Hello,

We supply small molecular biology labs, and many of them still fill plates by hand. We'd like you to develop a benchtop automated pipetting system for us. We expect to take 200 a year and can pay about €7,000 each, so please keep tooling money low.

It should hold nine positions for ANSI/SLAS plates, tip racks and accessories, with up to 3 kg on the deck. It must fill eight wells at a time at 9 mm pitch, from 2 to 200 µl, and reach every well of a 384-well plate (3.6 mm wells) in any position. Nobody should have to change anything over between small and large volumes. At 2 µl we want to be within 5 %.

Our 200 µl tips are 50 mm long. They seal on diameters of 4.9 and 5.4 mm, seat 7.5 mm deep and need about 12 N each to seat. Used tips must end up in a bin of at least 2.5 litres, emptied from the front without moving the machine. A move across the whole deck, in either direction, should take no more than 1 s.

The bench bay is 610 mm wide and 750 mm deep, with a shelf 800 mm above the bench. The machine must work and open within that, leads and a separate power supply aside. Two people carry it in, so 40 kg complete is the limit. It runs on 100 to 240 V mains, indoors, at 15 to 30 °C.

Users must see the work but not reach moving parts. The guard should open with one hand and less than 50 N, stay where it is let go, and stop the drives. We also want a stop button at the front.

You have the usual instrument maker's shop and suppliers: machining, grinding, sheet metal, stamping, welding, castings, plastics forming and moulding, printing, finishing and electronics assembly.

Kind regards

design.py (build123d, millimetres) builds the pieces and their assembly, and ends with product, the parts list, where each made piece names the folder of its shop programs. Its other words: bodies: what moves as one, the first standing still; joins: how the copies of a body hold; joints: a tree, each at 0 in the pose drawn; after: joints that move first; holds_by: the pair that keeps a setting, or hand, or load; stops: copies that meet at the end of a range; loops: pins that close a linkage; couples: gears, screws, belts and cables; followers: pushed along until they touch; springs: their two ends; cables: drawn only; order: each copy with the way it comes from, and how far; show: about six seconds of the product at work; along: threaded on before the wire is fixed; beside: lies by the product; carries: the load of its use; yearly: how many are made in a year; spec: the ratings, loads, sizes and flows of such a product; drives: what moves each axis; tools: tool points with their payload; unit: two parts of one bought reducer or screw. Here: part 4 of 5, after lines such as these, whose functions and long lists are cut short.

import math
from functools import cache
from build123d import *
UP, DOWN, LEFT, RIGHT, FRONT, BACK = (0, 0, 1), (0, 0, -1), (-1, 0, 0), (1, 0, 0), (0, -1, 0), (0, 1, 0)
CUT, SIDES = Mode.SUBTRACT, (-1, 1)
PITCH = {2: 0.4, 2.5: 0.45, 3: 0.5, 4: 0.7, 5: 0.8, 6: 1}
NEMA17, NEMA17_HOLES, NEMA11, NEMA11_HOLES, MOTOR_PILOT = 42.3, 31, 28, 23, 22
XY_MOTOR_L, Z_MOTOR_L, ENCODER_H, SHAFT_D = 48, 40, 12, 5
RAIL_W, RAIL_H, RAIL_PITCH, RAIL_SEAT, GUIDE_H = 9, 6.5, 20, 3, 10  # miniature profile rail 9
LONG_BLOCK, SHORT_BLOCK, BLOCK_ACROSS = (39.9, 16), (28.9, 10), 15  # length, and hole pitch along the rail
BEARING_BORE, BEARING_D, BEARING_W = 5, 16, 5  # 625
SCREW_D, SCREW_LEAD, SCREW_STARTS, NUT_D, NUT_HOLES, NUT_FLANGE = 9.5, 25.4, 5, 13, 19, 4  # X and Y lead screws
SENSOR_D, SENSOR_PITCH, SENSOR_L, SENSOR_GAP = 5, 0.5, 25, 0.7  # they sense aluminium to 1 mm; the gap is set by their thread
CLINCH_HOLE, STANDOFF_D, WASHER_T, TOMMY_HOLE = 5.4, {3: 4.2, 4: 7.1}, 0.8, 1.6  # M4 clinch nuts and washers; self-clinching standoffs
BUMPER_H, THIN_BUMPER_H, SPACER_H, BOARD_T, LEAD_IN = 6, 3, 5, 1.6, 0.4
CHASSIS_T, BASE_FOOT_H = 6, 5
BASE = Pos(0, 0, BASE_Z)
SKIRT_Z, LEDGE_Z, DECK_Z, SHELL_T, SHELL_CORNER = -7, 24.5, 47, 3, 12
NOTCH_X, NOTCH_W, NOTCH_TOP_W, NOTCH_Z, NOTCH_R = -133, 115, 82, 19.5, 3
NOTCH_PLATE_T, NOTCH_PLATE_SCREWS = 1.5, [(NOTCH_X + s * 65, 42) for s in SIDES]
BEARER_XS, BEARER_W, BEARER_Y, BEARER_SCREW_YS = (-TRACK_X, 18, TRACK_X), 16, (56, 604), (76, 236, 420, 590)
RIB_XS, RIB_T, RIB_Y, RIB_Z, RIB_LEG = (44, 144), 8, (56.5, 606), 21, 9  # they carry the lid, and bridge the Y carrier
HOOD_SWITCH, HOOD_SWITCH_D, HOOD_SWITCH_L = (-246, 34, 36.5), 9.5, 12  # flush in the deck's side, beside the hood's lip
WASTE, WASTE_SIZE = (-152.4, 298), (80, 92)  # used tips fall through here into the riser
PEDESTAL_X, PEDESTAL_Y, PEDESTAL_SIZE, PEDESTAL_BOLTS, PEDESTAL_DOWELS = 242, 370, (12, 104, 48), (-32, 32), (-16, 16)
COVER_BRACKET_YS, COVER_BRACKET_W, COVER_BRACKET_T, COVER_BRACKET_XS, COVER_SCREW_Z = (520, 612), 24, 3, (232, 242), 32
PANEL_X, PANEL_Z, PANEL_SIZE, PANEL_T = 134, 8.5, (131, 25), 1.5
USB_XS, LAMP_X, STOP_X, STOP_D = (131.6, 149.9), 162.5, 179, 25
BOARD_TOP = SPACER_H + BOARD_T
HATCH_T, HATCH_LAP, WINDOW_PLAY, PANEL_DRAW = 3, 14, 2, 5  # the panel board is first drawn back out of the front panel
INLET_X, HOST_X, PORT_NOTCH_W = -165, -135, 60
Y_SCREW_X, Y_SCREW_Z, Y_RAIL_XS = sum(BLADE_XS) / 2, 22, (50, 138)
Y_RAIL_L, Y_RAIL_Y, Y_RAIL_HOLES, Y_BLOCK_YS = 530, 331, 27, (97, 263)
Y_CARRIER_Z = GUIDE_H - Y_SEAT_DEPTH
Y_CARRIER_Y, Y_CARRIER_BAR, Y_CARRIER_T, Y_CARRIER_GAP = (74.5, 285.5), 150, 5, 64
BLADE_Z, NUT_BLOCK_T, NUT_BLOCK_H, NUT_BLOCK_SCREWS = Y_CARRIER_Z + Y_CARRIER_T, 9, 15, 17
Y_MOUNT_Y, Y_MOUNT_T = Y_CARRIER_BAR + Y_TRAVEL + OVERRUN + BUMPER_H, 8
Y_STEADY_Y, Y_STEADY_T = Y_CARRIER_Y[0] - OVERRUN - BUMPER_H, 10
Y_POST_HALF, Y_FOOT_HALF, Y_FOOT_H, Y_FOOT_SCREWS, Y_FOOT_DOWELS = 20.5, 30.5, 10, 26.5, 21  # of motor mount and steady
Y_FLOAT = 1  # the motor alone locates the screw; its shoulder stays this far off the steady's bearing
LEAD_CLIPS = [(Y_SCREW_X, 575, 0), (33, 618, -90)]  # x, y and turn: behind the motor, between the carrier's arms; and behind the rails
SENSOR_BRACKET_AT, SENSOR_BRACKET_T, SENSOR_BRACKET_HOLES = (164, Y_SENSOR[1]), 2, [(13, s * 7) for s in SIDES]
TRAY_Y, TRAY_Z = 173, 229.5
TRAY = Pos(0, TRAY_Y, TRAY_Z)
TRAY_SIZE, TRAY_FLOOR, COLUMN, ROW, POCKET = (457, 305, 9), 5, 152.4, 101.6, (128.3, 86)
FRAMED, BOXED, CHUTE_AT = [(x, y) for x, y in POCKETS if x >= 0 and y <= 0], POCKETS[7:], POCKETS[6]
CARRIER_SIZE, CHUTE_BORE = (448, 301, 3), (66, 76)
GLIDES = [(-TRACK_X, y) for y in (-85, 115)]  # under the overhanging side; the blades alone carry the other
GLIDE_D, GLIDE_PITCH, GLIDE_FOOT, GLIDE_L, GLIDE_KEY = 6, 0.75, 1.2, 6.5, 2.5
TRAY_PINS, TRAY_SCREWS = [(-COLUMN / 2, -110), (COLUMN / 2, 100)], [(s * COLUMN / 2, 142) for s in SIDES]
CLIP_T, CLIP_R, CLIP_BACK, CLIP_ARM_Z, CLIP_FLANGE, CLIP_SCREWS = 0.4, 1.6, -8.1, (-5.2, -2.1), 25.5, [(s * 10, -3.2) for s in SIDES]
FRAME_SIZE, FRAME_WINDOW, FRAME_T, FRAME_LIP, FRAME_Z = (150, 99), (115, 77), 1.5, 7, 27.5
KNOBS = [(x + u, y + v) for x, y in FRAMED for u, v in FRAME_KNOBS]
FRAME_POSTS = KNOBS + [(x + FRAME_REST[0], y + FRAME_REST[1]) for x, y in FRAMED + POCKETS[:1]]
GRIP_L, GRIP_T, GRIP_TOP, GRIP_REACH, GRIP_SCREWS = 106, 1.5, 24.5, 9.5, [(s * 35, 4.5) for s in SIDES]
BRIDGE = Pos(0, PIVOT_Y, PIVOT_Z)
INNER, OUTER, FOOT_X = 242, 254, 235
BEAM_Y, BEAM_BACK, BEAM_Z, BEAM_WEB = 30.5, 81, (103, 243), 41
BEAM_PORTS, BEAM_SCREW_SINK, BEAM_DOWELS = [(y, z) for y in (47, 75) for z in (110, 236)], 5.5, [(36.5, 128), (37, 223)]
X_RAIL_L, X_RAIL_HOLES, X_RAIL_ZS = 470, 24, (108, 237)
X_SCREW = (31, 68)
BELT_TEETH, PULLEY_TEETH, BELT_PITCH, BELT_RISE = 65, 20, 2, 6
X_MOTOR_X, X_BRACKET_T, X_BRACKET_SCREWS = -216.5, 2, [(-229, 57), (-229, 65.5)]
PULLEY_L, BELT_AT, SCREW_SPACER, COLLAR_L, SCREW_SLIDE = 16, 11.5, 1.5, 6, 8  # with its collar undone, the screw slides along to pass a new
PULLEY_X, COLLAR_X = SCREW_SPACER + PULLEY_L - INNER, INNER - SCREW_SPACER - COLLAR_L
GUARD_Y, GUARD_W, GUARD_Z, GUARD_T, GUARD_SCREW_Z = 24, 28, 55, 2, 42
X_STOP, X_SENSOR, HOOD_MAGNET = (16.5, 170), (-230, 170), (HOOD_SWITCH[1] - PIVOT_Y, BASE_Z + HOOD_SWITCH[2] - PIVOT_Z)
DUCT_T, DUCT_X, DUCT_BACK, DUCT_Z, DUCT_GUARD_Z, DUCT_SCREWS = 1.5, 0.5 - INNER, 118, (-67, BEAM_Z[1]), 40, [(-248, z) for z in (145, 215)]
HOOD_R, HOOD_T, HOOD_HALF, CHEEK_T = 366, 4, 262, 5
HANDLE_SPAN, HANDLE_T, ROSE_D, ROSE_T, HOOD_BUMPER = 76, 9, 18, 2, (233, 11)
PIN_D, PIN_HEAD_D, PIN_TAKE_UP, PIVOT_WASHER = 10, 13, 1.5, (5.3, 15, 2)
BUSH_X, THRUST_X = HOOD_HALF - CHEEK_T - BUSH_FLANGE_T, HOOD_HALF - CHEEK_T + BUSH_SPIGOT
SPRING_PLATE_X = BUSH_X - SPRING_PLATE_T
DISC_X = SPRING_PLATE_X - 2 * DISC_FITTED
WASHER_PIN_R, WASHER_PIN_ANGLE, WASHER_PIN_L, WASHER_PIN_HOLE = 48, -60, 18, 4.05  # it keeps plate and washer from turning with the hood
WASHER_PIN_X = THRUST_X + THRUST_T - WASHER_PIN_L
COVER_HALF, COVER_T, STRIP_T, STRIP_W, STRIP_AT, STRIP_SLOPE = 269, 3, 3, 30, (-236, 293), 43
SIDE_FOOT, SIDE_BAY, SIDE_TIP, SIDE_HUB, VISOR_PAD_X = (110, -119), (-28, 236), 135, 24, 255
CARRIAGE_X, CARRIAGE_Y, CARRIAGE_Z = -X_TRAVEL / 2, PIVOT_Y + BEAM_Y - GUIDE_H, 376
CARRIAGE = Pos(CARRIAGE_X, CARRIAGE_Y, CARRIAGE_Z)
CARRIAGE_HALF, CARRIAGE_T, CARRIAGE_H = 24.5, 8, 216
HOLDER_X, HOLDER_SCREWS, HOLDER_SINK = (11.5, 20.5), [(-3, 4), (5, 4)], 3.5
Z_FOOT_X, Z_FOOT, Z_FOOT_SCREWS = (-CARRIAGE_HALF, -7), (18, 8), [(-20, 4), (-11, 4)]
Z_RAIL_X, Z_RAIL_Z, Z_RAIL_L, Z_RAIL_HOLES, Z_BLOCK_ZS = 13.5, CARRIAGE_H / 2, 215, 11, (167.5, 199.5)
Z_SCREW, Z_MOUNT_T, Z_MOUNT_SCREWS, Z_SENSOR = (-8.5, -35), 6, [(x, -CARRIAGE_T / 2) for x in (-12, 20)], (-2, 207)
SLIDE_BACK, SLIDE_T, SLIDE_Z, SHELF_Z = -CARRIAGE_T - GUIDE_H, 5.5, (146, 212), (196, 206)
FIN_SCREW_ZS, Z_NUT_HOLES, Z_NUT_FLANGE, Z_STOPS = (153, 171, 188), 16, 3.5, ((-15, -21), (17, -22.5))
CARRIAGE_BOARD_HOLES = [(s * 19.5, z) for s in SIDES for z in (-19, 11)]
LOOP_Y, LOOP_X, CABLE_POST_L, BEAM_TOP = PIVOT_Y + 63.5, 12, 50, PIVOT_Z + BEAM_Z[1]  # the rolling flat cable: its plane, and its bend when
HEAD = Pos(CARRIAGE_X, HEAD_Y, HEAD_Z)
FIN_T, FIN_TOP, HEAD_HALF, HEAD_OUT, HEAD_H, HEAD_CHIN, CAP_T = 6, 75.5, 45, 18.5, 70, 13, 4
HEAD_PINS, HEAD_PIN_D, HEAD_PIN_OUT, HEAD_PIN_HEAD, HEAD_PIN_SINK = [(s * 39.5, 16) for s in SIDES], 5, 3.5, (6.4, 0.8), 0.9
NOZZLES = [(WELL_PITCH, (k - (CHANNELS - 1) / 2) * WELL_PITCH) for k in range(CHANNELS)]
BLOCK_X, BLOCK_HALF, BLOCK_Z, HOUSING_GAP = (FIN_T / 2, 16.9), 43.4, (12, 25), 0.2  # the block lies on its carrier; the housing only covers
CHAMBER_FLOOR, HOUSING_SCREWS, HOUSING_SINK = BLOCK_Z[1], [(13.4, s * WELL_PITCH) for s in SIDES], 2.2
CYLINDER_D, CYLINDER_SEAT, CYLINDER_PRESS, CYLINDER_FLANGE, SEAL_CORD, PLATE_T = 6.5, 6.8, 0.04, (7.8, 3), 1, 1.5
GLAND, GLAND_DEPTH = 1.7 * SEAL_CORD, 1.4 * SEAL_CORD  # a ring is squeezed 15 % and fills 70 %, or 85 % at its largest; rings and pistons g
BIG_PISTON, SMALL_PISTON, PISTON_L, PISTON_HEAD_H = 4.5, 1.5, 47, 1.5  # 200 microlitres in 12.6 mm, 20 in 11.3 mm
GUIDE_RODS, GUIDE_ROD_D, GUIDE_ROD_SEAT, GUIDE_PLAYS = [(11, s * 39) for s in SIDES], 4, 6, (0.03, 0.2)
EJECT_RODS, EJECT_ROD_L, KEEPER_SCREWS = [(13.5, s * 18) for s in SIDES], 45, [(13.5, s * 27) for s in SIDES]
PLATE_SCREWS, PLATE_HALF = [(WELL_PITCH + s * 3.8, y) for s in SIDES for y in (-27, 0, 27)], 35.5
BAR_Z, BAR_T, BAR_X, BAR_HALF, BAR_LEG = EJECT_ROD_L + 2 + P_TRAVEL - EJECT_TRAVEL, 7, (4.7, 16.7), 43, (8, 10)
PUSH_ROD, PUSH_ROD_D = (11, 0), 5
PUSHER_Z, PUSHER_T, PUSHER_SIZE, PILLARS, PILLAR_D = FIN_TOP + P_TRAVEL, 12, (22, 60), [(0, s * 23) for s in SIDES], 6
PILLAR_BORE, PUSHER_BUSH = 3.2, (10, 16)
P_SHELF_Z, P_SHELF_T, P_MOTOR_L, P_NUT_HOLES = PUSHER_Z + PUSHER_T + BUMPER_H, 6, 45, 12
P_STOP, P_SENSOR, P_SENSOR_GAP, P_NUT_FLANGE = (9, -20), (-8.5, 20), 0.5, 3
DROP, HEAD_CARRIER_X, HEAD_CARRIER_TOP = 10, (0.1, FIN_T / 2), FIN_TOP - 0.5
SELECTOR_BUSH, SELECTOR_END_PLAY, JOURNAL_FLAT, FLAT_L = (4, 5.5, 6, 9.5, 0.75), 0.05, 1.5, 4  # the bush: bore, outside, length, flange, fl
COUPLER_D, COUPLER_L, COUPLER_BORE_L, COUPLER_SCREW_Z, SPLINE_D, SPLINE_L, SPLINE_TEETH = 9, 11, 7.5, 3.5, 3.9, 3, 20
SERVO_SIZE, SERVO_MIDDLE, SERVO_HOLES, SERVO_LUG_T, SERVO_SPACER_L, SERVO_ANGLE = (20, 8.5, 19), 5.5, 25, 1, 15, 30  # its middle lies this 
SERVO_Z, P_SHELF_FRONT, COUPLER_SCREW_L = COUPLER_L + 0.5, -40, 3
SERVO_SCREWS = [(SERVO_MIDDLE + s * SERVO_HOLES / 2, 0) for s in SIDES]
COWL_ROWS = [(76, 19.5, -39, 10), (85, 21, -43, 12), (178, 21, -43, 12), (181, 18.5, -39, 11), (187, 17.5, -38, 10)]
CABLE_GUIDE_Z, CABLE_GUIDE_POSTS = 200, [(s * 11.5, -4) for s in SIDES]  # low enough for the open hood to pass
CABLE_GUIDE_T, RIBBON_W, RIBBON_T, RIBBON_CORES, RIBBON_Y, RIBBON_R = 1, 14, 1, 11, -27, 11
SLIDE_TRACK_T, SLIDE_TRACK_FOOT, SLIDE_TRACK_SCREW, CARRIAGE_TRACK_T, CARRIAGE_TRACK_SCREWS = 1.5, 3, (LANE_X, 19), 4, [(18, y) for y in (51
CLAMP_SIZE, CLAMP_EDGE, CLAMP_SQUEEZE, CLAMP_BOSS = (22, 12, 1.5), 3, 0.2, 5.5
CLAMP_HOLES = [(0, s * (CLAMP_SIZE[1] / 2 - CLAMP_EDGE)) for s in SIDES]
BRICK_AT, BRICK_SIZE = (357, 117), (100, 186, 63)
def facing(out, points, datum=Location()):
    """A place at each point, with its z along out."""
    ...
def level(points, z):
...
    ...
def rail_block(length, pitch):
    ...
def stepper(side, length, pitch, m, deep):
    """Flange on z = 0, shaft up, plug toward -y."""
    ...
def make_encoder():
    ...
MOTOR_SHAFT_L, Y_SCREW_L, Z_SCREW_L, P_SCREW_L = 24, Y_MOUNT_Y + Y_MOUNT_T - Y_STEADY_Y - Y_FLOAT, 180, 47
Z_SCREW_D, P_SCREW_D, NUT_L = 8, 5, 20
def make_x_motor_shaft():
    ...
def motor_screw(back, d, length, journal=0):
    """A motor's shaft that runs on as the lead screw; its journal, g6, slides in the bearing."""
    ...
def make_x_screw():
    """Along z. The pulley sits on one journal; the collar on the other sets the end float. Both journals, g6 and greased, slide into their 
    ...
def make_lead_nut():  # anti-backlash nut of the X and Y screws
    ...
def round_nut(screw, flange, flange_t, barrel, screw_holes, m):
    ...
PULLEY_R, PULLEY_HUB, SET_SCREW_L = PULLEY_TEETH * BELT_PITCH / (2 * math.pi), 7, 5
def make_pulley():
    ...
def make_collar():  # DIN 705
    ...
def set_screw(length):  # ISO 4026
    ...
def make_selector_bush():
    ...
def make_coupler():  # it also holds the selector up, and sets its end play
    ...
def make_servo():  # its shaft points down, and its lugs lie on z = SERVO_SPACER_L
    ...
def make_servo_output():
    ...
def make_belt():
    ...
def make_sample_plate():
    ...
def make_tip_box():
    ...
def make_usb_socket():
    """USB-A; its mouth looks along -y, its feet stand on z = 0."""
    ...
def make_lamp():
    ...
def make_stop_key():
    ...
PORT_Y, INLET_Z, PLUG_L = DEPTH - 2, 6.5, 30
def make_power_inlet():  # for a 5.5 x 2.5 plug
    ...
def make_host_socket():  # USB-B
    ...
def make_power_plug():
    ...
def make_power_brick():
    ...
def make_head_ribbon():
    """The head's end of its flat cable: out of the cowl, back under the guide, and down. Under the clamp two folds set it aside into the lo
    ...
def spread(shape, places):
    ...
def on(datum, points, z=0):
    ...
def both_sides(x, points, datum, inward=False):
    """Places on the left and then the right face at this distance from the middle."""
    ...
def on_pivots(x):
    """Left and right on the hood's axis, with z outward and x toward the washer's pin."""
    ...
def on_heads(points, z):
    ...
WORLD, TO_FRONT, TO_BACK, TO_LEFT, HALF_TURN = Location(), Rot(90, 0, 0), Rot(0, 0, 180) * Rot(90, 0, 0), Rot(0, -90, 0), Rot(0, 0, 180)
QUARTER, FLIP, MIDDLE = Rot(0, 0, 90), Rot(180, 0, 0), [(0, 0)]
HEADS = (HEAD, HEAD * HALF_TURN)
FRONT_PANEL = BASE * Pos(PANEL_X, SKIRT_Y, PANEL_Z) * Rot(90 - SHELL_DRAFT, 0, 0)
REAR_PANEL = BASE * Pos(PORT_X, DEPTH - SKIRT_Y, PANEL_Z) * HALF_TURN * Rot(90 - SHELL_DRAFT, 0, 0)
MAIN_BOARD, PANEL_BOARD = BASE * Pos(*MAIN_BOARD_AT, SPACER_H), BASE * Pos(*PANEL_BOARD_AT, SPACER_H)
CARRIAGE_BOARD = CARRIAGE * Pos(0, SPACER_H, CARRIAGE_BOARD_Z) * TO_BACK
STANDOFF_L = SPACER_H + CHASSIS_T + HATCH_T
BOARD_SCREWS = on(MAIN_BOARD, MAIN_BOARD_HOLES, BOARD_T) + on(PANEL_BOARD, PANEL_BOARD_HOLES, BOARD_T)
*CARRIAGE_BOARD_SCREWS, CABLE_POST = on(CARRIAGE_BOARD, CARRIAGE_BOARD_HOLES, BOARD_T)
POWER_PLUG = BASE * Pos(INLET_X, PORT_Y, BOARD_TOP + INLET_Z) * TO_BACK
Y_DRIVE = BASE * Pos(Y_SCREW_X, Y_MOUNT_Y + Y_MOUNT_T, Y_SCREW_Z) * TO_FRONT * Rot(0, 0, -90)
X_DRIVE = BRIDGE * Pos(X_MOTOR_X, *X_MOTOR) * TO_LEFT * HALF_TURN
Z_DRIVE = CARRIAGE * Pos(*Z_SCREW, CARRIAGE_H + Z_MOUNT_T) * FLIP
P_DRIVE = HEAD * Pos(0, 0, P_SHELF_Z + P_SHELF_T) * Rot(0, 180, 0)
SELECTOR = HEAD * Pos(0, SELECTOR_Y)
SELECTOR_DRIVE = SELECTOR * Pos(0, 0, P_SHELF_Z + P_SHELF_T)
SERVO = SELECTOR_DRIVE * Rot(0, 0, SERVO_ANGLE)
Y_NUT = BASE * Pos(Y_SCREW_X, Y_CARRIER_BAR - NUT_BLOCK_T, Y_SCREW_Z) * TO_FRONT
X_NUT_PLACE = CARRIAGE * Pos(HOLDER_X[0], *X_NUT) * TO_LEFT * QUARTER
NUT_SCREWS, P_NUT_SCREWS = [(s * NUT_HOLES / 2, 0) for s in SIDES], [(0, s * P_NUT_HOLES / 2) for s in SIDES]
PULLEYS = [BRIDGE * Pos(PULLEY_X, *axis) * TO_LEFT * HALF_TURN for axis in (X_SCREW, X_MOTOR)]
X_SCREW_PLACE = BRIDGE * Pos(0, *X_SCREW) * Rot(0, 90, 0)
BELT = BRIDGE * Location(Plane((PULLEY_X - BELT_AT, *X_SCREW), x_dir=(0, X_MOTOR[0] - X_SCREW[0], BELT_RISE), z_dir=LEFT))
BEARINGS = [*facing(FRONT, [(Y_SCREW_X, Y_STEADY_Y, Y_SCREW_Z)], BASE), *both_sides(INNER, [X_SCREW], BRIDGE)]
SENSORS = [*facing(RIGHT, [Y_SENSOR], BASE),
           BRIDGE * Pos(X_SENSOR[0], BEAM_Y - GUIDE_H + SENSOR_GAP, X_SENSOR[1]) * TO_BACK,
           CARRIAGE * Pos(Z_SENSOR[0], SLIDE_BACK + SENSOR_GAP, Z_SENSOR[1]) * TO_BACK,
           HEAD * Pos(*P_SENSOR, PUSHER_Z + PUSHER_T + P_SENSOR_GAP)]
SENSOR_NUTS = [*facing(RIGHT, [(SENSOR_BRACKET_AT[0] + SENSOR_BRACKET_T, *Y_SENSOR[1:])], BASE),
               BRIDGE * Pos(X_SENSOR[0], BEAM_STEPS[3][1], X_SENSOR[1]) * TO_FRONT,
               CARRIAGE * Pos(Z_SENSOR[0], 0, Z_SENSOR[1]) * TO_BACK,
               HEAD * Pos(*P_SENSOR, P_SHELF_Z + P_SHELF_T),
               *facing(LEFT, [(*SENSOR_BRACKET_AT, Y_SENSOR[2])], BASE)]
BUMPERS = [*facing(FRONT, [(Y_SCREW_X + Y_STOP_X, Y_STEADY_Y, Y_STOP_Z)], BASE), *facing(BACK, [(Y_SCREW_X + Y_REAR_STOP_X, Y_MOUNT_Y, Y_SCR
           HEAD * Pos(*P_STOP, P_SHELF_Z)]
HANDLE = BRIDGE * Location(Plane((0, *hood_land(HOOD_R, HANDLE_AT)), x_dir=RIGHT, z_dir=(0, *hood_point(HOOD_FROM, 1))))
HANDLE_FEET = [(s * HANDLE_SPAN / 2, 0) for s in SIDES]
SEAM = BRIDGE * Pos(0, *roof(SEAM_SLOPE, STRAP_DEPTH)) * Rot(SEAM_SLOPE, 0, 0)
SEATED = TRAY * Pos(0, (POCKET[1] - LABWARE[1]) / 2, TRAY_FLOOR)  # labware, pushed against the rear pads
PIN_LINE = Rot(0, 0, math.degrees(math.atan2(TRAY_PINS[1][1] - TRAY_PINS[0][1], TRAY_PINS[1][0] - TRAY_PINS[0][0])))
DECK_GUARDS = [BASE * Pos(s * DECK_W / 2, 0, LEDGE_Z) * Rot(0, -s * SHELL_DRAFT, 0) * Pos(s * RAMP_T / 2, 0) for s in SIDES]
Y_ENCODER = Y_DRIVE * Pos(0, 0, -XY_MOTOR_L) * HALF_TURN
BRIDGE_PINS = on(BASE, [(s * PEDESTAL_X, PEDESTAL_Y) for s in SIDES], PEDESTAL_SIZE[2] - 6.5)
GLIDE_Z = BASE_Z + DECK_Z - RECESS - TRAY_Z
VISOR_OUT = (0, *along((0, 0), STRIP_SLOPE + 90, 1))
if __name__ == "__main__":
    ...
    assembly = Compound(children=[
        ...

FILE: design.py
        *spread(cap_screw(3, 12), facing(DOWN, level(BLADE_HOLES, Y_CARRIER_Z), BASE)),  # Blade screw
        BASE * Pos(Y_SCREW_X, Y_CARRIER_BAR, BLADE_Z) * make_y_nut_block(),  # Y nut block-1
        *spread(cap_screw(3, 20), on(BASE, NUT_BLOCK_HOLES, BLADE_Z + NUT_BLOCK_H)),  # Nut block screw
        BASE * Pos(Y_SCREW_X, Y_MOUNT_Y) * make_y_motor_mount(),  # Y motor mount-1
        Y_DRIVE * stepper(NEMA17, XY_MOTOR_L, NEMA17_HOLES, 3, 4.5),  # Y motor-1
        Y_ENCODER * make_encoder(),  # Y encoder-1

        Y_DRIVE * motor_screw(XY_MOTOR_L + 8, SCREW_D, Y_SCREW_L, BEARING_W + 2 * Y_FLOAT),  # Y screw-1
        *spread(cap_screw(3, 8), on(Y_DRIVE, square(NEMA17_HOLES, NEMA17_HOLES), 4)),  # Y motor screw
        Y_NUT * make_lead_nut(),  # Y nut-1
        *spread(cap_screw(3, 12), on(Y_NUT, NUT_SCREWS, NUT_FLANGE) + on(X_NUT_PLACE, NUT_SCREWS, NUT_FLANGE)),  # Nut screw
        BASE * Pos(Y_SCREW_X, Y_STEADY_Y) * make_y_steady(),  # Y steady-1
        *spread(cap_screw(3, 16), on(BASE, Y_DRIVE_SCREWS, Y_FOOT_H)),  # Y drive screw
        *spread(dowel(3, 10), on(BASE, Y_DRIVE_DOWELS, -5)),  # Y drive dowel
        *spread(ring(BEARING_BORE, 8.5, BEARING_W), BEARINGS),  # Bearing inner ring
        *spread(ring(8.6, BEARING_D, BEARING_W), BEARINGS),  # Bearing outer ring
        BASE * Pos(*SENSOR_BRACKET_AT) * make_sensor_bracket(),  # Sensor bracket-1
        *spread(button_screw(3, 6), on(BASE, SENSOR_BRACKET_SCREWS, SENSOR_BRACKET_T)),  # Sensor bracket screw
        *spread(make_lead_clip(), [BASE * Pos(x, y) * Rot(0, 0, turn) for x, y, turn in LEAD_CLIPS]),  # Lead clip
        *spread(ring(4.3, 9, WASHER_T), on(BASE, LEAD_CLIP_SCREWS, LEAD_CLIP_TOP)),  # Lead clip washer
        *spread(button_screw(4, 8), on(BASE, LEAD_CLIP_SCREWS, LEAD_CLIP_TOP + WASHER_T)),  # Lead clip screw
        *spread(slug(SENSOR_D, SENSOR_L), SENSORS),  # Home sensor
        *spread(make_sensor_nut(), SENSOR_NUTS),  # Sensor nut
        *spread(bumper(8, BUMPER_H), BUMPERS),  # Bumper
        MAIN_BOARD * make_main_board(),  # Main board-1
        PANEL_BOARD * make_panel_board(),  # Panel board-1
        MAIN_BOARD * Pos(0, 0, -STANDOFF_L) * make_main_hatch(),  # Main hatch-1
        PANEL_BOARD * Pos(0, 0, -STANDOFF_L) * make_panel_hatch(),  # Panel hatch-1
        *spread(ring(3, STANDOFF_D[3], STANDOFF_L), [place * Pos(0, 0, -BOARD_T - STANDOFF_L) for place in BOARD_SCREWS]),  # Board standoff
        *spread(cap_screw(3, 6), BOARD_SCREWS),  # Board screw
        *spread(flat_screw(3, 8), facing(DOWN, level(HATCH_SCREWS, -CHASSIS_T - HATCH_T), BASE)),  # Hatch screw
        *spread(make_usb_socket(), on(BASE, [(x, 0) for x in USB_XS], BOARD_TOP)),  # USB socket
        BASE * Pos(LAMP_X, 0, BOARD_TOP) * make_lamp(),  # Lamp-1
        BASE * Pos(INLET_X, PORT_Y, BOARD_TOP) * make_power_inlet(),  # Power inlet-1
        BASE * Pos(HOST_X, PORT_Y, BOARD_TOP) * make_host_socket(),  # Host socket-1
        BASE * Pos(NOTCH_X, 0) * make_notch_plate(),  # Notch plate-1
        *spread(button_screw(3, 6), on(BASE, NOTCH_PLATE_SCREWS, NOTCH_PLATE_T)),  # Notch plate screw
        *spread(make_cover_bracket(), [BASE * Pos(0, y) * turn for turn in (HALF_TURN, WORLD) for y in COVER_BRACKET_YS]),  # Cover bracket
        *spread(button_screw(4, 8), on(BASE, COVER_BRACKET_SCREWS, COVER_BRACKET_T)),  # Cover bracket screw
        *spread(make_pedestal(), on(BASE, [(s * PEDESTAL_X, PEDESTAL_Y) for s in SIDES])),  # Pedestal
        *spread(dowel(5, 12), on(BASE, BRIDGE_DOWELS, -5.5) + BRIDGE_PINS[:1]),  # Bridge dowel
        BRIDGE_PINS[1] * diamond_pin(5, 12, 6.5),  # Bridge pin-1
        BASE * make_base_shell(),  # Base shell-1
        *spread(make_bearer(), on(BASE, [(x, 0) for x in BEARER_XS])),  # Bearer
        *spread(make_deck_guard(), DECK_GUARDS),  # Deck guard
        BASE * make_deck_lid(),  # Deck lid-1
        *spread(make_deck_rib(), on(BASE, [(x, 0) for x in RIB_XS])),  # Deck rib
        *spread(flat_screw(3, 8), on(BASE, LID_SCREWS, DECK_Z)),  # Lid screw
        BASE * Pos(*HOOD_SWITCH) * Rot(0, 90, 0) * slug(HOOD_SWITCH_D, HOOD_SWITCH_L),  # Hood switch-1
        BASE * Pos(*WASTE) * make_waste_duct(),  # Waste duct-1
        *spread(pan_screw(3.5, 16, True), facing(DOWN, level(SHELL_SCREWS, -CHASSIS_T), BASE)),  # Shell screw
        FRONT_PANEL * make_front_panel(),  # Front panel-1
        FRONT_PANEL * Pos(STOP_X - PANEL_X, 0, PANEL_T) * make_stop_key(),  # Stop key-1
        REAR_PANEL * make_rear_panel(),  # Rear panel-1
        *spread(bumper(12, 1.5), facing(DOWN, [(s * HOOD_BUMPER[0], HOOD_BUMPER[1], LEDGE_Z) for s in SIDES], BASE)),  # Hood bumper

        TRAY * make_tray_carrier(),  # Tray carrier-1
        *spread(make_glide(), on(TRAY, GLIDES, GLIDE_Z)),  # Glide
        TRAY * Pos(*TRAY_PINS[0], -CARRIER_SIZE[2]) * dowel(3, 10),  # Tray dowel-1
        TRAY * Pos(*TRAY_PINS[1], -CARRIER_SIZE[2]) * PIN_LINE * diamond_pin(3, 10, CARRIER_SIZE[2]),  # Diamond pin-1
        *spread(ring(4, STANDOFF_D[4], 8), on(TRAY, TRAY_SCREWS, -CARRIER_SIZE[2])),  # Tray standoff
        *spread(flat_screw(3, 10), on(WORLD, BLADE_HOLES, TRAY_Z)),  # Carrier screw
        TRAY * make_tray(),  # Tray-1
        *spread(make_labware_spring(), on(TRAY, CLIP_PLACES, TRAY_SIZE[2])),  # Labware spring
        *spread(pan_screw(2, 5), on(TRAY, CLIP_HOLES, TRAY_SIZE[2] + CLIP_T)),  # Labware spring screw
        *spread(make_tray_grip(), [TRAY * turn * Pos(TRAY_SIZE[0] / 2, 0) for turn in (HALF_TURN, WORLD)]),  # Tray grip
        *spread(button_screw(3, 6), both_sides(TRAY_SIZE[0] / 2 + GRIP_T, GRIP_SCREWS, TRAY)),  # Tray grip screw
        *spread(make_tray_thumb_screw(), on(TRAY, TRAY_SCREWS, TRAY_SIZE[2])),  # Tray thumb screw
        *spread(make_frame_post(), on(TRAY, FRAME_POSTS, TRAY_SIZE[2])),  # Frame post
        *spread(make_sample_plate(), on(SEATED, FRAMED)),  # Sample plate
        *spread(make_hold_down_frame(), on(TRAY, FRAMED, FRAME_Z)),  # Hold-down frame
        *spread(thumb_screw(3, 6, 12, 7.5, 2.5), on(TRAY, KNOBS, FRAME_Z + FRAME_T)),  # Frame knob
        *spread(make_tip_box(), on(SEATED, BOXED)),  # Tip box
        SEATED * Pos(*CHUTE_AT) * make_tip_chute(),  # Tip chute-1

        BRIDGE * make_left_upright(),  # Left upright-1
        BRIDGE * make_right_upright(),  # Right upright-1
        *spread(button_screw(6, 65), facing(DOWN, level(BRIDGE_BOLTS, -CHASSIS_T), BASE)),  # Bridge bolt
        BRIDGE * make_beam(),  # Beam-1
        *spread(dowel(4, 10), both_sides(INNER - 5, BEAM_DOWELS, BRIDGE)),  # Beam dowel
        *spread(cap_screw(5, 20), both_sides(OUTER - BEAM_SCREW_SINK, BEAM_PORTS, BRIDGE)),  # Beam screw
        *spread(bumper(8, THIN_BUMPER_H), both_sides(INNER, [X_STOP], BRIDGE)),  # X bumper
        BRIDGE * make_harness_duct(),  # Harness duct-1
        *spread(button_screw(3, 6), facing(BACK, [(x, BEAM_BACK + DUCT_T, z) for x, z in DUCT_SCREWS], BRIDGE)),  # Duct screw
        *spread(rail(X_RAIL_L, X_RAIL_HOLES), [BRIDGE * Pos(0, BEAM_Y, z) * TO_FRONT for z in X_RAIL_ZS]),  # X rail
        *spread(cap_screw(3, 8), facing(FRONT, [(x, BEAM_Y - RAIL_SEAT, z) for x, z in X_RAIL_SCREWS], BRIDGE)),  # X rail screw
        *spread(rail_block(*LONG_BLOCK), [BRIDGE * Pos(CARRIAGE_X, BEAM_Y, z) * TO_FRONT for z in X_RAIL_ZS]),  # X block
        BRIDGE * make_x_motor_bracket(),  # X motor bracket-1
        *spread(cap_screw(3, 6), facing(DOWN, level(X_BRACKET_SCREWS, BEAM_Z[0] - X_BRACKET_T), BRIDGE)),  # X bracket screw
        X_DRIVE * stepper(NEMA17, XY_MOTOR_L, NEMA17_HOLES, 3, 4.5),  # X motor-1
        X_DRIVE * Pos(0, 0, -XY_MOTOR_L) * make_encoder(),  # X encoder-1
        X_DRIVE * make_x_motor_shaft(),  # X motor shaft-1
        *spread(cap_screw(3, 6), on(X_DRIVE, square(NEMA17_HOLES, NEMA17_HOLES), X_BRACKET_T)),  # X motor screw
        *spread(make_pulley(), PULLEYS),  # Pulley
        *spread(set_screw(SET_SCREW_L), [p for pulley in PULLEYS for p in facing(RIGHT, [(2 + SET_SCREW_L, 0, PULLEY_HUB / 2)], pulley)]),  # Set screw
        BELT * make_belt(),  # Belt-1
        X_SCREW_PLACE * make_x_screw(),  # X screw-1
        *spread(ring(5.1, 8, SCREW_SPACER), both_sides(INNER, [X_SCREW], BRIDGE, True)),  # Screw spacer
        X_SCREW_PLACE * Pos(0, 0, COLLAR_X) * make_collar(),  # Collar-1
        X_SCREW_PLACE * Pos(6, 0, COLLAR_X + COLLAR_L / 2) * Rot(0, 90, 0) * set_screw(4),  # Collar screw-1
        X_NUT_PLACE * make_lead_nut(),  # X nut-1
        BRIDGE * Pos(0, GUARD_Y) * make_screw_guard(),  # Screw guard-1
        *spread(button_screw(3, 8), both_sides(INNER - GUARD_T, [(GUARD_Y, GUARD_SCREW_Z)], BRIDGE, True)),  # Guard screw
        Pos(LOOP_X - 37, LOOP_Y, BEAM_TOP) * make_cable_clamp(),  # Cable clamp-1

        CARRIAGE * make_carriage_plate(),  # Carriage plate-1
        *spread(cap_screw(3, 6), facing(FRONT, [(x, -3.5, z) for x, z in X_BLOCK_SCREWS], CARRIAGE)),  # X block screw
        CARRIAGE * make_x_nut_holder(),  # X nut holder-1
        *spread(cap_screw(3, 12), facing(FRONT, [(x, HOLDER_SINK - CARRIAGE_T, z) for x, z in HOLDER_SCREWS], CARRIAGE)),  # Holder screw
        CARRIAGE * make_z_foot(),  # Z foot-1
        *spread(cap_screw(3, 25), facing(FRONT, [(x, -CARRIAGE_T - Z_FOOT[0], z) for x, z in Z_FOOT_SCREWS], CARRIAGE)),  # Z foot screw
        CARRIAGE_BOARD * make_carriage_board(),  # Carriage board-1
        *spread(ring(3.2, 6, SPACER_H), on(CARRIAGE_BOARD, CARRIAGE_BOARD_HOLES, -SPACER_H)),  # Board spacer
        *spread(cap_screw(3, 12), CARRIAGE_BOARD_SCREWS),  # Carriage board screw
        CABLE_POST * make_cable_post(),  # Cable post-1
        CARRIAGE * Pos(Z_RAIL_X, -CARRIAGE_T, Z_RAIL_Z) * TO_FRONT * QUARTER * rail(Z_RAIL_L, Z_RAIL_HOLES),  # Z rail-1
        *spread(cap_screw(3, 8), facing(FRONT, [(Z_RAIL_X, -CARRIAGE_T - RAIL_SEAT, z) for z in rail_holes(Z_RAIL_HOLES, Z_RAIL_Z)], CARRIAGE)),  # Z rail screw
        *spread(rail_block(*SHORT_BLOCK), [CARRIAGE * Pos(Z_RAIL_X, -CARRIAGE_T, z) * TO_FRONT * QUARTER for z in Z_BLOCK_ZS]),  # Z block
        CARRIAGE * Pos(0, 0, CARRIAGE_H) * make_z_motor_mount(),  # Z motor mount-1
        *spread(cap_screw(4, 12), on(CARRIAGE, Z_MOUNT_SCREWS, CARRIAGE_H + Z_MOUNT_T)),  # Z mount screw
        Z_DRIVE * stepper(NEMA17, Z_MOTOR_L, NEMA17_HOLES, 3, 4.5),  # Z motor-1
        Z_DRIVE * Pos(0, 0, -Z_MOTOR_L) * make_encoder(),  # Z encoder-1
        Z_DRIVE * motor_screw(Z_MOTOR_L + 8, Z_SCREW_D, Z_SCREW_L),  # Z screw-1
        *spread(button_screw(3, 8), on(Z_DRIVE, square(NEMA17_HOLES, NEMA17_HOLES), 4)),  # Z motor screw
        *spread(bumper(8, THIN_BUMPER_H), [CARRIAGE * Pos(*Z_STOPS[0], Z_FOOT[1]) * FLIP, CARRIAGE * Pos(*Z_STOPS[1], CARRIAGE_H)]),  # Z bumper

        CARRIAGE * make_z_slide(),  # Z slide-1
        *spread(cap_screw(3, 8), facing(FRONT, [(x, SLIDE_BACK - SLIDE_T, z) for x, z in Z_BLOCK_SCREWS], CARRIAGE)),  # Z block screw
        CARRIAGE * Pos(*Z_SCREW, SHELF_Z[1]) * round_nut(Z_SCREW_D, 22, Z_NUT_FLANGE, 10.2, [(x - Z_SCREW[0], y - Z_SCREW[1]) for x, y in Z_NUT_SCREWS], 3),  # Z nut-1
        *spread(cap_screw(3, 10), on(CARRIAGE, Z_NUT_SCREWS, SHELF_Z[1] + Z_NUT_FLANGE)),  # Z nut screw
        HEAD * make_head_fin(),  # Head fin-1
        *spread(flat_screw(3, 12), facing(BACK, [(0, SLIDE_BACK, z) for z in FIN_SCREW_ZS], CARRIAGE)),  # Fin screw
        HEAD * make_right_carrier(),  # Right carrier-1
        HEAD * make_left_carrier(),  # Left carrier-1
        *spread(make_head_pin(), [p for head in HEADS for p in facing(RIGHT, [(HEAD_CARRIER_X[0] + HEAD_PIN_SINK, *pin) for pin in HEAD_PINS], head)]),  # Head pin
        SELECTOR * make_selector(),  # Selector-1
        *spread(make_pillar(), on(HEAD, PILLARS, FIN_TOP)),  # Pillar
        HEAD * Pos(0, 0, PUSHER_Z) * make_pusher(),  # Pusher-1
        *spread(ring(PILLAR_D + 0.05, *PUSHER_BUSH), on(HEAD, PILLARS, PUSHER_Z)),  # Pusher bush
        HEAD * Pos(0, 0, PUSHER_Z + PUSHER_T) * round_nut(P_SCREW_D, 16, P_NUT_FLANGE, 8, P_NUT_SCREWS, 2),  # Plunger nut-1
        *spread(cap_screw(2, 8), on(HEAD, P_NUT_SCREWS, PUSHER_Z + PUSHER_T + P_NUT_FLANGE)),  # Plunger nut screw
        HEAD * Pos(0, 0, P_SHELF_Z) * make_plunger_shelf(),  # Plunger shelf-1
        *spread(cap_screw(3, 55), on(HEAD, PILLARS, P_SHELF_Z + P_SHELF_T)),  # Pillar screw
        P_DRIVE * stepper(NEMA11, P_MOTOR_L, NEMA11_HOLES, 2.5, 3.5),  # Plunger motor-1
        P_DRIVE * motor_screw(P_MOTOR_L - 1, P_SCREW_D, P_SCREW_L),  # Plunger screw-1
        *spread(cap_screw(2.5, 6), on(P_DRIVE, P_MOTOR_SCREWS, 3.3)),  # Plunger motor screw
        SELECTOR * Pos(0, 0, P_SHELF_Z) * make_selector_bush(),  # Selector bush-1
        SELECTOR * Pos(0, 0, COUPLER_Z) * make_coupler(),  # Coupler-1
        SELECTOR * Pos(0, -JOURNAL_FLAT - COUPLER_SCREW_L, COUPLER_Z + COUPLER_SCREW_Z) * TO_FRONT * set_screw(COUPLER_SCREW_L),  # Coupler screw-1
        *spread(ring(2.2, 4, SERVO_SPACER_L), on(SERVO, SERVO_SCREWS)),  # Servo spacer

        SERVO * make_servo(),  # Servo-1
        SELECTOR_DRIVE * make_servo_output(),  # Servo output-1
        *spread(cap_screw(2, 20), on(SERVO, SERVO_SCREWS, SERVO_SPACER_L + SERVO_LUG_T)),  # Servo screw
        HEAD * make_head_cowl(),  # Head cowl-1
        *spread(button_screw(2.5, 6), both_sides(COWL_ROWS[1][1], [(0, P_SHELF_Z + P_SHELF_T / 2)], HEAD)),  # Cowl screw
        HEAD * make_head_ribbon(),  # Head ribbon-1
        HEAD * make_slide_track(),  # Slide track-1
        HEAD * Pos(*SLIDE_TRACK_SCREW, P_SHELF_Z + P_SHELF_T + SLIDE_TRACK_FOOT) * cap_screw(3, 8),  # Slide track screw-1
        HEAD * make_carriage_track(),  # Carriage track-1
        *spread(pan_screw(2.9, 13, True), on(HEAD, CARRIAGE_TRACK_SCREWS, LANE_TOP + Z_MOUNT_T)),  # Carriage track screw
        *spread(make_ribbon_clamp(), [HEAD * place for place in RIBBON_CLAMPS]),  # Ribbon clamp
        *spread(pan_screw(2.2, 6.5, True), [p for place in RIBBON_CLAMPS for p in on(HEAD * place, CLAMP_HOLES, CLAMP_SIZE[2])]),  # Ribbon clamp screw
        HEAD * Pos(0, 0, CABLE_GUIDE_Z) * make_cable_guide(),  # Cable guide-1
        *spread(pan_screw(2.2, 6.5, True), on(HEAD, CABLE_GUIDE_POSTS, CABLE_GUIDE_Z + CABLE_GUIDE_T)),  # Cable guide screw

        *spread(make_head_housing(), HEADS),  # Head housing
        *spread(make_cylinder_block(), HEADS),  # Cylinder block
        *spread(cap_screw(2, 16), [place * FLIP for place in on_heads(HOUSING_SCREWS, HOUSING_SINK)]),  # Housing screw
        *spread(make_cylinder_200(), on(HEADS[0], NOZZLES, CHAMBER_FLOOR)),  # Cylinder 200
        *spread(make_cylinder_20(), on(HEADS[1], NOZZLES, CHAMBER_FLOOR)),  # Cylinder 20
        *spread(o_ring(BIG_PISTON), on(HEADS[0], NOZZLES, CHAMBER_FLOOR - GLAND_DEPTH / 2)),  # Seal 200
        *spread(o_ring(SMALL_PISTON), on(HEADS[1], NOZZLES, CHAMBER_FLOOR - GLAND_DEPTH / 2)),  # Seal 20
        HEADS[0] * Pos(0, 0, CHAMBER_FLOOR) * make_seal_plate_200(),  # Seal plate 200-1
        HEADS[1] * Pos(0, 0, CHAMBER_FLOOR) * make_seal_plate_20(),  # Seal plate 20-1
        *spread(cap_screw(2, 6), on_heads(PLATE_SCREWS, CHAMBER_FLOOR + PLATE_T)),  # Seal plate screw
        *spread(make_guide_rod(), on_heads(GUIDE_RODS, CHAMBER_FLOOR)),  # Guide rod
        *spread(make_ejector(), HEADS),  # Ejector
        *spread(make_ejector_spring(), on_heads(EJECT_RODS, CHAMBER_FLOOR + PLATE_T)),  # Ejector spring
        *spread(shoulder_screw(3, EJECT_ROD_L), on_heads(EJECT_RODS, EJECT_ROD_L)),  # Ejector rod
        HEADS[0] * Pos(0, 0, BAR_Z) * make_piston_bar_200(),  # Piston bar 200-1
        HEADS[1] * Pos(0, 0, BAR_Z) * make_piston_bar_20(),  # Piston bar 20-1
        *spread(make_piston_200(), on(HEADS[0], NOZZLES, BAR_Z + BAR_T)),  # Piston 200
        *spread(make_piston_20(), on(HEADS[1], NOZZLES, BAR_Z + BAR_T)),  # Piston 20
        *spread(make_piston_keeper(), on_heads(MIDDLE, BAR_Z + BAR_T)),  # Piston keeper
        *spread(pan_screw(2, 6), on_heads(KEEPER_SCREWS, BAR_Z + BAR_T + PLATE_T)),  # Keeper screw
        *spread(make_push_rod(), on_heads([PUSH_ROD], BAR_Z + BAR_T + PLATE_T)),  # Push rod
        *spread(make_head_cap(), on_heads(MIDDLE, HEAD_H)),  # Head cap
        *spread(button_screw(2.5, 6), on_heads(GUIDE_RODS, HEAD_H + CAP_T - 1.6)),  # Head cap screw
        *spread(thumb_screw(3, 16, 11, 5.5, 2), [p for head in HEADS for p in facing(RIGHT, [(BLOCK_X[1], *pin) for pin in HEAD_PINS], head)]),  # Head thumb screw

        BRIDGE * make_hood_front(),  # Hood front-1
        *spread(make_hood_cheek(), [BRIDGE * Pos(s * (HOOD_HALF - CHEEK_T / 2), 0) for s in SIDES]),  # Hood cheek
        *spread(make_handle_rose(), on(HANDLE, HANDLE_FEET)),  # Handle rose
        HANDLE * Pos(0, 0, ROSE_T) * make_handle(),  # Handle-1
        *spread(ring(4.3, 9, WASHER_T), on(HANDLE, HANDLE_FEET, -HOOD_T - WASHER_T)),  # Handle washer
        *spread(button_screw(4, 12), facing(DOWN, level(HANDLE_FEET, -HOOD_T - WASHER_T), HANDLE)),  # Handle screw
        BRIDGE * Pos(CHEEK_T - HOOD_HALF, *HOOD_MAGNET) * TO_LEFT * slug(6, 3),  # Hood magnet-1
        *spread(ring(4.1, HOOD_STOP_D, HOOD_HALF - OUTER), both_sides(OUTER, [HOOD_STOP], BRIDGE)),  # Hood buffer
        *spread(button_screw(4, 16), both_sides(HOOD_HALF, [HOOD_STOP], BRIDGE)),  # Hood buffer screw
        *spread(make_pivot_bush(), on_pivots(BUSH_X)),  # Pivot bush
        *spread(make_thrust_washer(), on_pivots(THRUST_X)),  # Thrust washer
        *spread(make_spring_plate(), on_pivots(SPRING_PLATE_X)),  # Spring plate
        *spread(dowel(4, WASHER_PIN_L), both_sides(WASHER_PIN_X, [WASHER_PIN], BRIDGE)),  # Washer pin
        *spread(make_disc_spring(), on_pivots(DISC_X) + [place * FLIP for place in on_pivots(SPRING_PLATE_X)]),  # Disc spring
        *spread(make_pivot_pin(), on_pivots(OUTER)),  # Pivot pin
        *spread(ring(*PIVOT_WASHER), both_sides(INNER, MIDDLE, BRIDGE, True)),  # Pivot washer
        *spread(button_screw(5, 10), both_sides(INNER - PIVOT_WASHER[2], MIDDLE, BRIDGE, True)),  # Pivot screw
        BRIDGE * make_cover_skin(),  # Cover skin-1
        *spread(make_cover_side(), [BRIDGE * Pos(s * (COVER_HALF - COVER_T / 2), 0) for s in SIDES]),  # Cover side
        *spread(make_side_window(), [BRIDGE * Pos(s * (COVER_HALF - COVER_T / 2), 0) for s in SIDES]),  # Side window
        BRIDGE * make_visor(),  # Visor-1
        *spread(bumper(6, 2), facing(VISOR_OUT, [(s * VISOR_PAD_X, *visor_land(STRIP_W - 4, COVER_T)) for s in SIDES], BRIDGE)),  # Visor pad
        SEAM * make_seam_strap(),  # Seam strap-1
        BRIDGE * make_cross_strip(),  # Cross strip-1
        *spread(button_screw(5, 12), both_sides(COVER_HALF + STRIP_T, MIDDLE, BRIDGE)),  # Arm screw
        *spread(button_screw(4, 8), both_sides(COVER_HALF, COVER_SCREWS, BRIDGE)),  # Cover screw

        Pos(*BRICK_AT) * make_power_brick(),  # Power brick-1
        POWER_PLUG * make_power_plug(),  # Power plug-1
    ])


# ---------------------------------------------------------------- the product

def copies(name, count=1, first=1):
    return [f"{name}-{k}" for k in range(first, first + count)]


def made(material, finish, *names, **more):
    return {name: {"folder": name.lower().replace(" ", "_").replace("-", "_"), "material": material, "finish": finish, **more} for name in names}


def bought(what, material, finish, grams, *names, **more):
    return {name: {"bought": what, "material": material, "finish": finish, "grams": grams, **more} for name in names}


def thread(male, m, start, end, pitch=None):
    return {"male": male, "d": m, "pitch": pitch or PITCH[m], "from": start, "to": end}


def tapped_holes(points, z, m, depth):
    return [thread(False, m, (x, y, z), (x, y, z - depth)) for x, y in points]


def stem(m, length, z=0):
    return [thread(True, m, (0, 0, z), (0, 0, z - length))]


STANDARD = {
    "ISO4762 M2x6": ["Seal plate screw"], "ISO4762 M2x8": ["Plunger nut screw"], "ISO4762 M2x16": ["Housing screw"], "ISO4762 M2x20": ["Servo screw"], "ISO4762 M2.5x6": ["Plunger motor screw"],
    "ISO4762 M3x6": ["X bracket screw", "X motor screw", "X block screw", "Board screw"],
    "ISO4762 M3x8": ["X rail screw", "Y rail screw", "Z rail screw", "Y block screw", "Z block screw", "Y motor screw", "Slide track screw"], "ISO4762 M3x10": ["Z nut screw"],
    "ISO4762 M3x12": ["Blade screw", "Nut screw", "Carriage board screw", "Holder screw"], "ISO4762 M3x16": ["Y drive screw"], "ISO4762 M3x20": ["Nut block screw"], "ISO4762 M3x25": ["Z foot screw"],
    "ISO4762 M3x55": ["Pillar screw"], "ISO4762 M4x12": ["Z mount screw"], "ISO4762 M4x14": ["Base foot screw"], "ISO4762 M5x20": ["Beam screw"],
    "ISO7380 M2.5x6": ["Cowl screw", "Head cap screw"], "ISO7380 M3x6": ["Notch plate screw", "Tray grip screw", "Sensor bracket screw", "Duct screw"],
    "ISO7380 M3x8": ["Riser floor screw", "Guard screw", "Z motor screw"], "ISO7380 M3x10": ["Riser wall screw"], "ISO7380 M3x12": ["Bin guide screw"],
    "ISO7380 M4x8": ["Riser foot screw", "Cover bracket screw", "Cover screw", "Lead clip screw"], "ISO7380 M4x12": ["Handle screw"],
    "ISO7380 M4x16": ["Hood buffer screw"], "ISO7380 M5x10": ["Pivot screw"], "ISO7380 M5x12": ["Arm screw"], "ISO7380 M6x65": ["Bridge bolt"],
    "ISO10642 M3x8": ["Riser top screw", "Hatch screw"], "ISO10642 M3x10": ["Carrier screw"], "ISO10642 M3x12": ["Fin screw"],
    "ISO7045 M2x5": ["Labware spring screw"], "ISO7045 M2x6": ["Keeper screw"], "ISO4026 M3x5": ["Set screw"], "ISO4026 M3x4": ["Collar screw"], "ISO4026 M3x3": ["Coupler screw"],
    "CLINCH M4": ["Clinch nut"], "STANDOFF M3x14": ["Board standoff"], "STANDOFF M4x8": ["Tray standoff"], "NYLON M4": ["Handle washer"],
    "TAPPING 2.2x6.5": ["Cable guide screw", "Ribbon clamp screw"], "TAPPING 2.9x13": ["Carriage track screw"], "TAPPING 3.5x16": ["Shell screw"],
    "ISO7089 M3": ["Y block washer"], "ISO7089 M4": ["Lead clip washer"], "ISO4035 M5x0.5": ["Sensor nut"],
    "ISO2338 3x10": ["Tray dowel", "Y drive dowel"], "ISO2338 4x10": ["Beam dowel"], "ISO2338 4x18": ["Washer pin"], "ISO2338 5x12": ["Bridge dowel"],
    "BEARING 625": ["Bearing inner ring", "Bearing outer ring"], "MAGNET 6x3": ["Hood magnet", "Tub magnet"], "ORING 4.5x1": ["Seal 200"], "ORING 1.5x1": ["Seal 20"],
    "FOOT 6x2": ["Visor pad"], "FOOT 8x6": ["Bumper"], "FOOT 8x3": ["X bumper", "Z bumper"], "FOOT 12x1.5": ["Hood bumper"]}
PLATE_AL, SHEET_AL, STAINLESS, TURNED_STAINLESS, ACETAL = "aluminium 6061-T6", "aluminium 5052-H32", "stainless steel 304", "stainless steel 303", "acetal (POM)"
WHITE, WHITE_PAINT, BLUE_PAINT = "white plastic", "white paint", "#16244f paint"
X_MOTOR_UNIT = "NEMA 17 stepper motor 42 x 48, 0.55 N m, 2 A, with encoder"
X_SCREW_UNIT = "lead screw 9.5 x 25.4, PTFE coated, ends machined, with anti-backlash nut"
Y_UNIT = "lead screw stepper motor 17 x 48, 0.55 N m, 2 A, with encoder, screw 9.5 x 25.4 and anti-backlash nut"
Z_UNIT = "lead screw stepper motor 17 x 40, 0.45 N m, 1.7 A, with encoder, screw 8 x 6.35 and nut"
P_UNIT = "lead screw stepper motor 11 x 45, 0.1 N m, 0.67 A, screw 5 x 1 and nut"
SERVO_UNIT = "sub-micro bus servo 20 x 8.5, steel gears, 20-tooth spline, position feedback, 5 V 0.5 A, 0.15 N m"
X_GUIDE, Y_GUIDE, Z_GUIDE = (f"profile rail and carriage miniature 9, {length} long" for length in (X_RAIL_L, Y_RAIL_L, Z_RAIL_L))
NEMA17_THREADS = tapped_holes(square(NEMA17_HOLES, NEMA17_HOLES), 0, 3, 4.5)
LONG_BLOCK_THREADS, SHORT_BLOCK_THREADS = (tapped_holes(square(pitch, BLOCK_ACROSS), GUIDE_H, 3, 3) for _, pitch in (LONG_BLOCK, SHORT_BLOCK))

PIECES = {
    **made(SHEET_AL, WHITE_PAINT, "Riser floor", "Riser top", "Riser side", "Riser back", "Cover bracket", "Cable guide", "Harness duct"),
    **made(SHEET_AL, "aluminium", "Notch plate", "X motor bracket", "Screw guard"),
    **made(PLATE_AL, "aluminium", "Riser post", "Chassis", "Y carrier", "Blade", "Y nut block", "Y motor mount", "Y steady", "Carriage plate", "X nut holder",
           "Z foot", "Z motor mount", "Z slide", "Pusher", "Plunger shelf", "Cylinder block", "Ejector", "Handle", "Handle rose"),
    **made(PLATE_AL, "aluminium", "Tray carrier", threads=[thread(False, GLIDE_D, (x, y, 0), (x, y, -CARRIER_SIZE[2]), GLIDE_PITCH) for x, y in GLIDES]),
    **made(PLATE_AL, BLUE_PAINT, "Left upright", "Right upright", "Pedestal"),
    **made(PLATE_AL, "#9b948a nickel", "Tray", threads=tapped_holes(FRAME_POSTS, TRAY_SIZE[2], 3, TRAY_SIZE[2])),
    **made(PLATE_AL, "dark grey anodised aluminium", "Head fin", threads=tapped_holes(PILLARS, FIN_TOP, 3, 8)),
    **made("aluminium 6063-T6", "aluminium", "Beam"),
    **made(STAINLESS, "stainless steel", "Tray grip", "Hold-down frame", "Cross strip", "Thrust washer", "Seal plate 200", "Seal plate 20", "Piston keeper", "Piston 200", "Piston 20",
           "Ejector spring", "Spring plate", "Ribbon clamp"),
    **made(TURNED_STAINLESS, "stainless steel", "Head pin", "Guide rod", "Pivot pin", "Pillar"),
    **made(TURNED_STAINLESS, "stainless steel", "Frame post", "Push rod", threads=stem(3, 6, -1)),
    **made("stainless spring steel 301", "stainless steel", "Labware spring", flexible=True),
    **made("ABS", WHITE, "Base shell", "Bearer", "Deck lid", "Deck rib", "Deck guard", "Bin guide", "Riser door", "Door runner", "Riser front", "Switch block", "Cover skin", "Cover side", "Seam strap", "Rear panel"),
    **made("acrylic", "clear", "Hood front", "Hood cheek", "Visor", "Side window"),
    **made("acrylic", "#2f6f9f plastic", "Front panel"),
    **made("PA12", WHITE, "Head housing", "Head cap", "Tip chute", "Waste duct", "Slide track", "Carriage track"),
    **made("PA12", BLUE_PAINT, "Head cowl"),
    **made(ACETAL, WHITE, "Pivot bush", "Cylinder 200"),
    **made(ACETAL, WHITE, "Glide", threads=[thread(True, GLIDE_D, (0, 0, GLIDE_L), (0, 0, GLIDE_FOOT + 1.2), GLIDE_PITCH)]),
    **made(ACETAL, WHITE, "Piston bar 200", "Piston bar 20", threads=tapped_holes([PUSH_ROD], BAR_T, 3, BAR_T)),
    **made(ACETAL, "black plastic", "Cylinder 20"),
    **made("FR4", "green", "Main board", "Panel board", "Carriage board"),
    **made(SHEET_AL, "aluminium", "Main hatch", "Panel hatch", "Sensor bracket"),
    **made(TURNED_STAINLESS, "stainless steel", "Cable post", threads=stem(3, 11, -1)),
    **made("brass C360", "dark grey blackened brass", "Right carrier", "Left carrier"),
    **made(TURNED_STAINLESS, "stainless steel", "Selector"),
    **{name: {"bought": size} for size, names in STANDARD.items() for name in names},
    "Lid screw": {"bought": "ISO10642 M3x8", "finish": WHITE_PAINT},
    **bought(X_GUIDE, "bearing steel", "ground steel", 179, "X rail"), **bought(X_GUIDE, "bearing steel", "ground steel", 26, "X block", threads=LONG_BLOCK_THREADS),
    **bought(Y_GUIDE, "bearing steel", "ground steel", 201, "Y rail"), **bought(Y_GUIDE, "bearing steel", "ground steel", 26, "Y block", threads=LONG_BLOCK_THREADS),
    **bought(Z_GUIDE, "bearing steel", "ground steel", 78, "Z rail"), **bought(Z_GUIDE, "bearing steel", "ground steel", 16, "Z block", threads=SHORT_BLOCK_THREADS),
    **bought(X_MOTOR_UNIT, "laminated steel", "black paint", 360, "X motor", threads=NEMA17_THREADS), **bought(X_MOTOR_UNIT, "PC", "black plastic", 15, "X encoder"),
    **bought(X_MOTOR_UNIT, TURNED_STAINLESS, "ground steel", 12, "X motor shaft"),
    **bought(X_SCREW_UNIT, TURNED_STAINLESS, "blackened steel", 220, "X screw"), **bought(X_SCREW_UNIT, ACETAL, "#4a3c34 plastic", 4, "X nut"),
    **bought(Y_UNIT, "laminated steel", "black paint", 360, "Y motor", threads=NEMA17_THREADS), **bought(Y_UNIT, "PC", "black plastic", 15, "Y encoder"),
    **bought(Y_UNIT, TURNED_STAINLESS, "blackened steel", 195, "Y screw"), **bought(Y_UNIT, ACETAL, "#4a3c34 plastic", 4, "Y nut"),
    **bought(Z_UNIT, "laminated steel", "black paint", 274, "Z motor", threads=NEMA17_THREADS), **bought(Z_UNIT, "PC", "black plastic", 15, "Z encoder"),
    **bought(Z_UNIT, TURNED_STAINLESS, "blackened steel", 62, "Z screw"), **bought(Z_UNIT, ACETAL, "black plastic", 2, "Z nut"),
    **bought(P_UNIT, "laminated steel", "black paint", 140, "Plunger motor", threads=tapped_holes(P_MOTOR_SCREWS, 0, 2.5, 3.5)),
    **bought(P_UNIT, TURNED_STAINLESS, "stainless steel", 13, "Plunger screw"), **bought(P_UNIT, "brass", "brass", 6, "Plunger nut"),
    **bought(SERVO_UNIT, "aluminium 6061", "black paint", 7.5, "Servo"), **bought(SERVO_UNIT, "hardened stainless steel", "ground steel", 0.5, "Servo output"),
    **bought("servo shaft coupler, 20-tooth spline to bore 4, 9 x 11", "brass", "brass", 4.8, "Coupler",
             threads=[thread(False, 3, (0, -SELECTOR_BUSH[0] / 2, COUPLER_SCREW_Z), (0, -COUPLER_D / 2, COUPLER_SCREW_Z))]),
    **bought("flanged plastic plain bush 4 x 5.5 x 6", "PA6-GF30", "dark grey plastic", 0.15, "Selector bush"),
    **bought("aluminium round spacer M2 x 15, plain, outside 4", "aluminium", "aluminium", 0.35, "Servo spacer"),
    **bought("timing pulley GT2, 20 teeth, 6 mm belt, bore 5", "aluminium 6061", "aluminium", 6, "Pulley", threads=[thread(False, 3, (2.5, 0, PULLEY_HUB / 2), (8, 0, PULLEY_HUB / 2))]),
    **bought(f"timing belt round-tooth 2 mm, 6 wide, endless, {BELT_TEETH} teeth", "rubber", "black rubber", 1, "Belt", flexible=True),
    **bought("spacer ring 5 x 8 x 1.5", STAINLESS, "stainless steel", 0.4, "Screw spacer"),
    **bought("set collar DIN 705, bore 5", STAINLESS, "stainless steel", 2.6, "Collar", threads=[thread(False, 3, (2.5, 0, COLLAR_L / 2), (5, 0, COLLAR_L / 2))]),
    **bought("sintered bronze bush 6 x 10 x 16", "sintered bronze SINT-A50, oil-soaked", "bronze", 5.3, "Pusher bush"),
    **bought("diamond locating pin 3 x 10", "hardened stainless steel", "ground steel", 0.5, "Diamond pin"),
    **bought("diamond locating pin 5 m6 x 12", "hardened stainless steel", "ground steel", 1.5, "Bridge pin"),
    **bought("thick washer DIN 7349 M5, 5.3 x 15 x 2", STAINLESS, "stainless steel", 2.4, "Pivot washer"),
    **bought("nylon P-clip 7 mm, 10 wide, M4, black", "PA6", "black plastic", 0.7, "Lead clip", flexible=True),
    **bought("self-adhesive clamp for flat cable 27 wide", "PA6", WHITE, 2, "Cable clamp"),
    **bought("inductive proximity sensor M5 x 0.5, 25 long, range 2.5 on steel, 10 to 30 V, NPN open collector, normally open", STAINLESS, "stainless steel", 3, "Home sensor", threads=[thread(True, SENSOR_D, (0, 0, 0), (0, 0, SENSOR_L), SENSOR_PITCH)]),
    **bought("reed switch 9.5 x 12, 24 V 0.5 A", "PA6", WHITE, 1, "Hood switch", "Tub switch"),
    **bought("Belleville spring washer 31.5 x 16.3 x 0.8, DIN 2093 C, 1.85 free, 680 N as fitted", "spring steel 51CrV4", "phosphated, dark grey", 3.6, "Disc spring", flexible=True),
    **bought("rubber bush 4 x 8 x 8 with steel sleeve", "rubber", "black rubber", 0.8, "Hood buffer"),
    **bought("rubber foot 20 x 10, screw hole M4, 9 kg", "rubber", "black rubber", 3.4, "Riser foot"),
    **bought("rubber foot 20 x 5 with steel sleeve, screw hole M4", "rubber", "black rubber", 2.5, "Base foot"),
    **bought("aluminium round spacer M3 x 5, plain, outside 6", "aluminium", "aluminium", 0.3, "Board spacer"),
    **bought("shoulder screw 3 x 45, M2", TURNED_STAINLESS, "stainless steel", 2.9, "Ejector rod", threads=stem(2, 3.6, -EJECT_ROD_L)),
    **bought("knurled thumb screw M4 x 10, with collar and folding ring, head 16 x 9.5", TURNED_STAINLESS, "stainless steel", 8, "Tray thumb screw", threads=stem(4, 10)),
    **bought("knurled thumb screw M3 x 16, with collar, head 11 x 5.5", TURNED_STAINLESS, "stainless steel", 3.5, "Head thumb screw", threads=stem(3, 16)),
    **bought("thumb screw M3 x 6 with black knob 12 x 7.5", "PA6 on steel", "black plastic", 1.5, "Frame knob", threads=stem(3, 6)),
    **bought("waste tub 3 litres, ABS", "ABS", WHITE, 170, "Waste bin"),
    **bought("deep microplate, sealed, ANSI/SLAS footprint", "PP", "black plastic", 90, "Sample plate", prop=True),
    **bought("tip rack base, ANSI/SLAS footprint", "PP", WHITE, 80, "Tip box", prop=True),
    **bought("USB-A board socket", "tinned steel", "nickel", 2, "USB socket"), **bought("USB-B board socket", "tinned steel", "nickel", 3, "Host socket"),
    **bought("DC board socket 5.5 x 2.5, 24 V 8 A", "PBT", "black plastic", 3, "Power inlet"), **bought("board LED indicator with light pipe 3 mm, 2 V 10 mA", "PC", WHITE, 0.5, "Lamp"),
    **bought("membrane stop key 25, normally closed, 24 V 0.1 A", "PET", "#c0202a plastic", 1, "Stop key"),
    **bought("high-flex ribbon cable 14 wide, 11 round cores of 0.13 mm2 at 1.27 mm, with crimped plugs, sleeve and adhesive pad", "PVC", WHITE, 2, "Head ribbon", flexible=True),
    **bought("desktop power supply 100-240 V to 24 V, 6.25 A, 150 W, with switch and IEC inlet", "PC", "black plastic", 1000, "Power brick"),
    **bought("DC plug 5.5 x 2.5, 24 V 8 A", "PVC", "black plastic", 8, "Power plug")}


def put(what, way=UP, travel=40, **more):
    """A step of the order: a piece's only copy, a group, or a list of copies."""
    names = what if isinstance(what, list) else [what if what[0] == "@" else f"{what}-1"]
    return {"put": names, **(more if {"path", "in_place"} & set(more) else {"from": way, "travel": travel, **more})}


def pairs(name, count=1, first=1, inward=False, travel=40):
    """The left side's copies, then the right side's."""
    return [put(copies(name, count, first + count * k), (-s if inward else s, 0, 0), travel) for k, s in enumerate(SIDES)]


def group(name, *steps):
    return {"group": name, "steps": list(steps)}


def bearing(k, way):
    return put([f"Bearing outer ring-{k}", f"Bearing inner ring-{k}"], way, 20)


def sensor(k, way):
    return put([f"Home sensor-{k}"], way), put([f"Sensor nut-{k}"], way)


def on_hatch(name, count, first, sockets):
    return group(f"{name} board", put(f"{name} hatch"), put(copies("Board standoff", count, first), DOWN), put(f"{name} board"), put(sockets), put(copies("Board screw", count, first)))


def own(k, name, count=1):
    """The copies in the right (0) or left (1) head."""
    return copies(name, count, 1 + k * count)
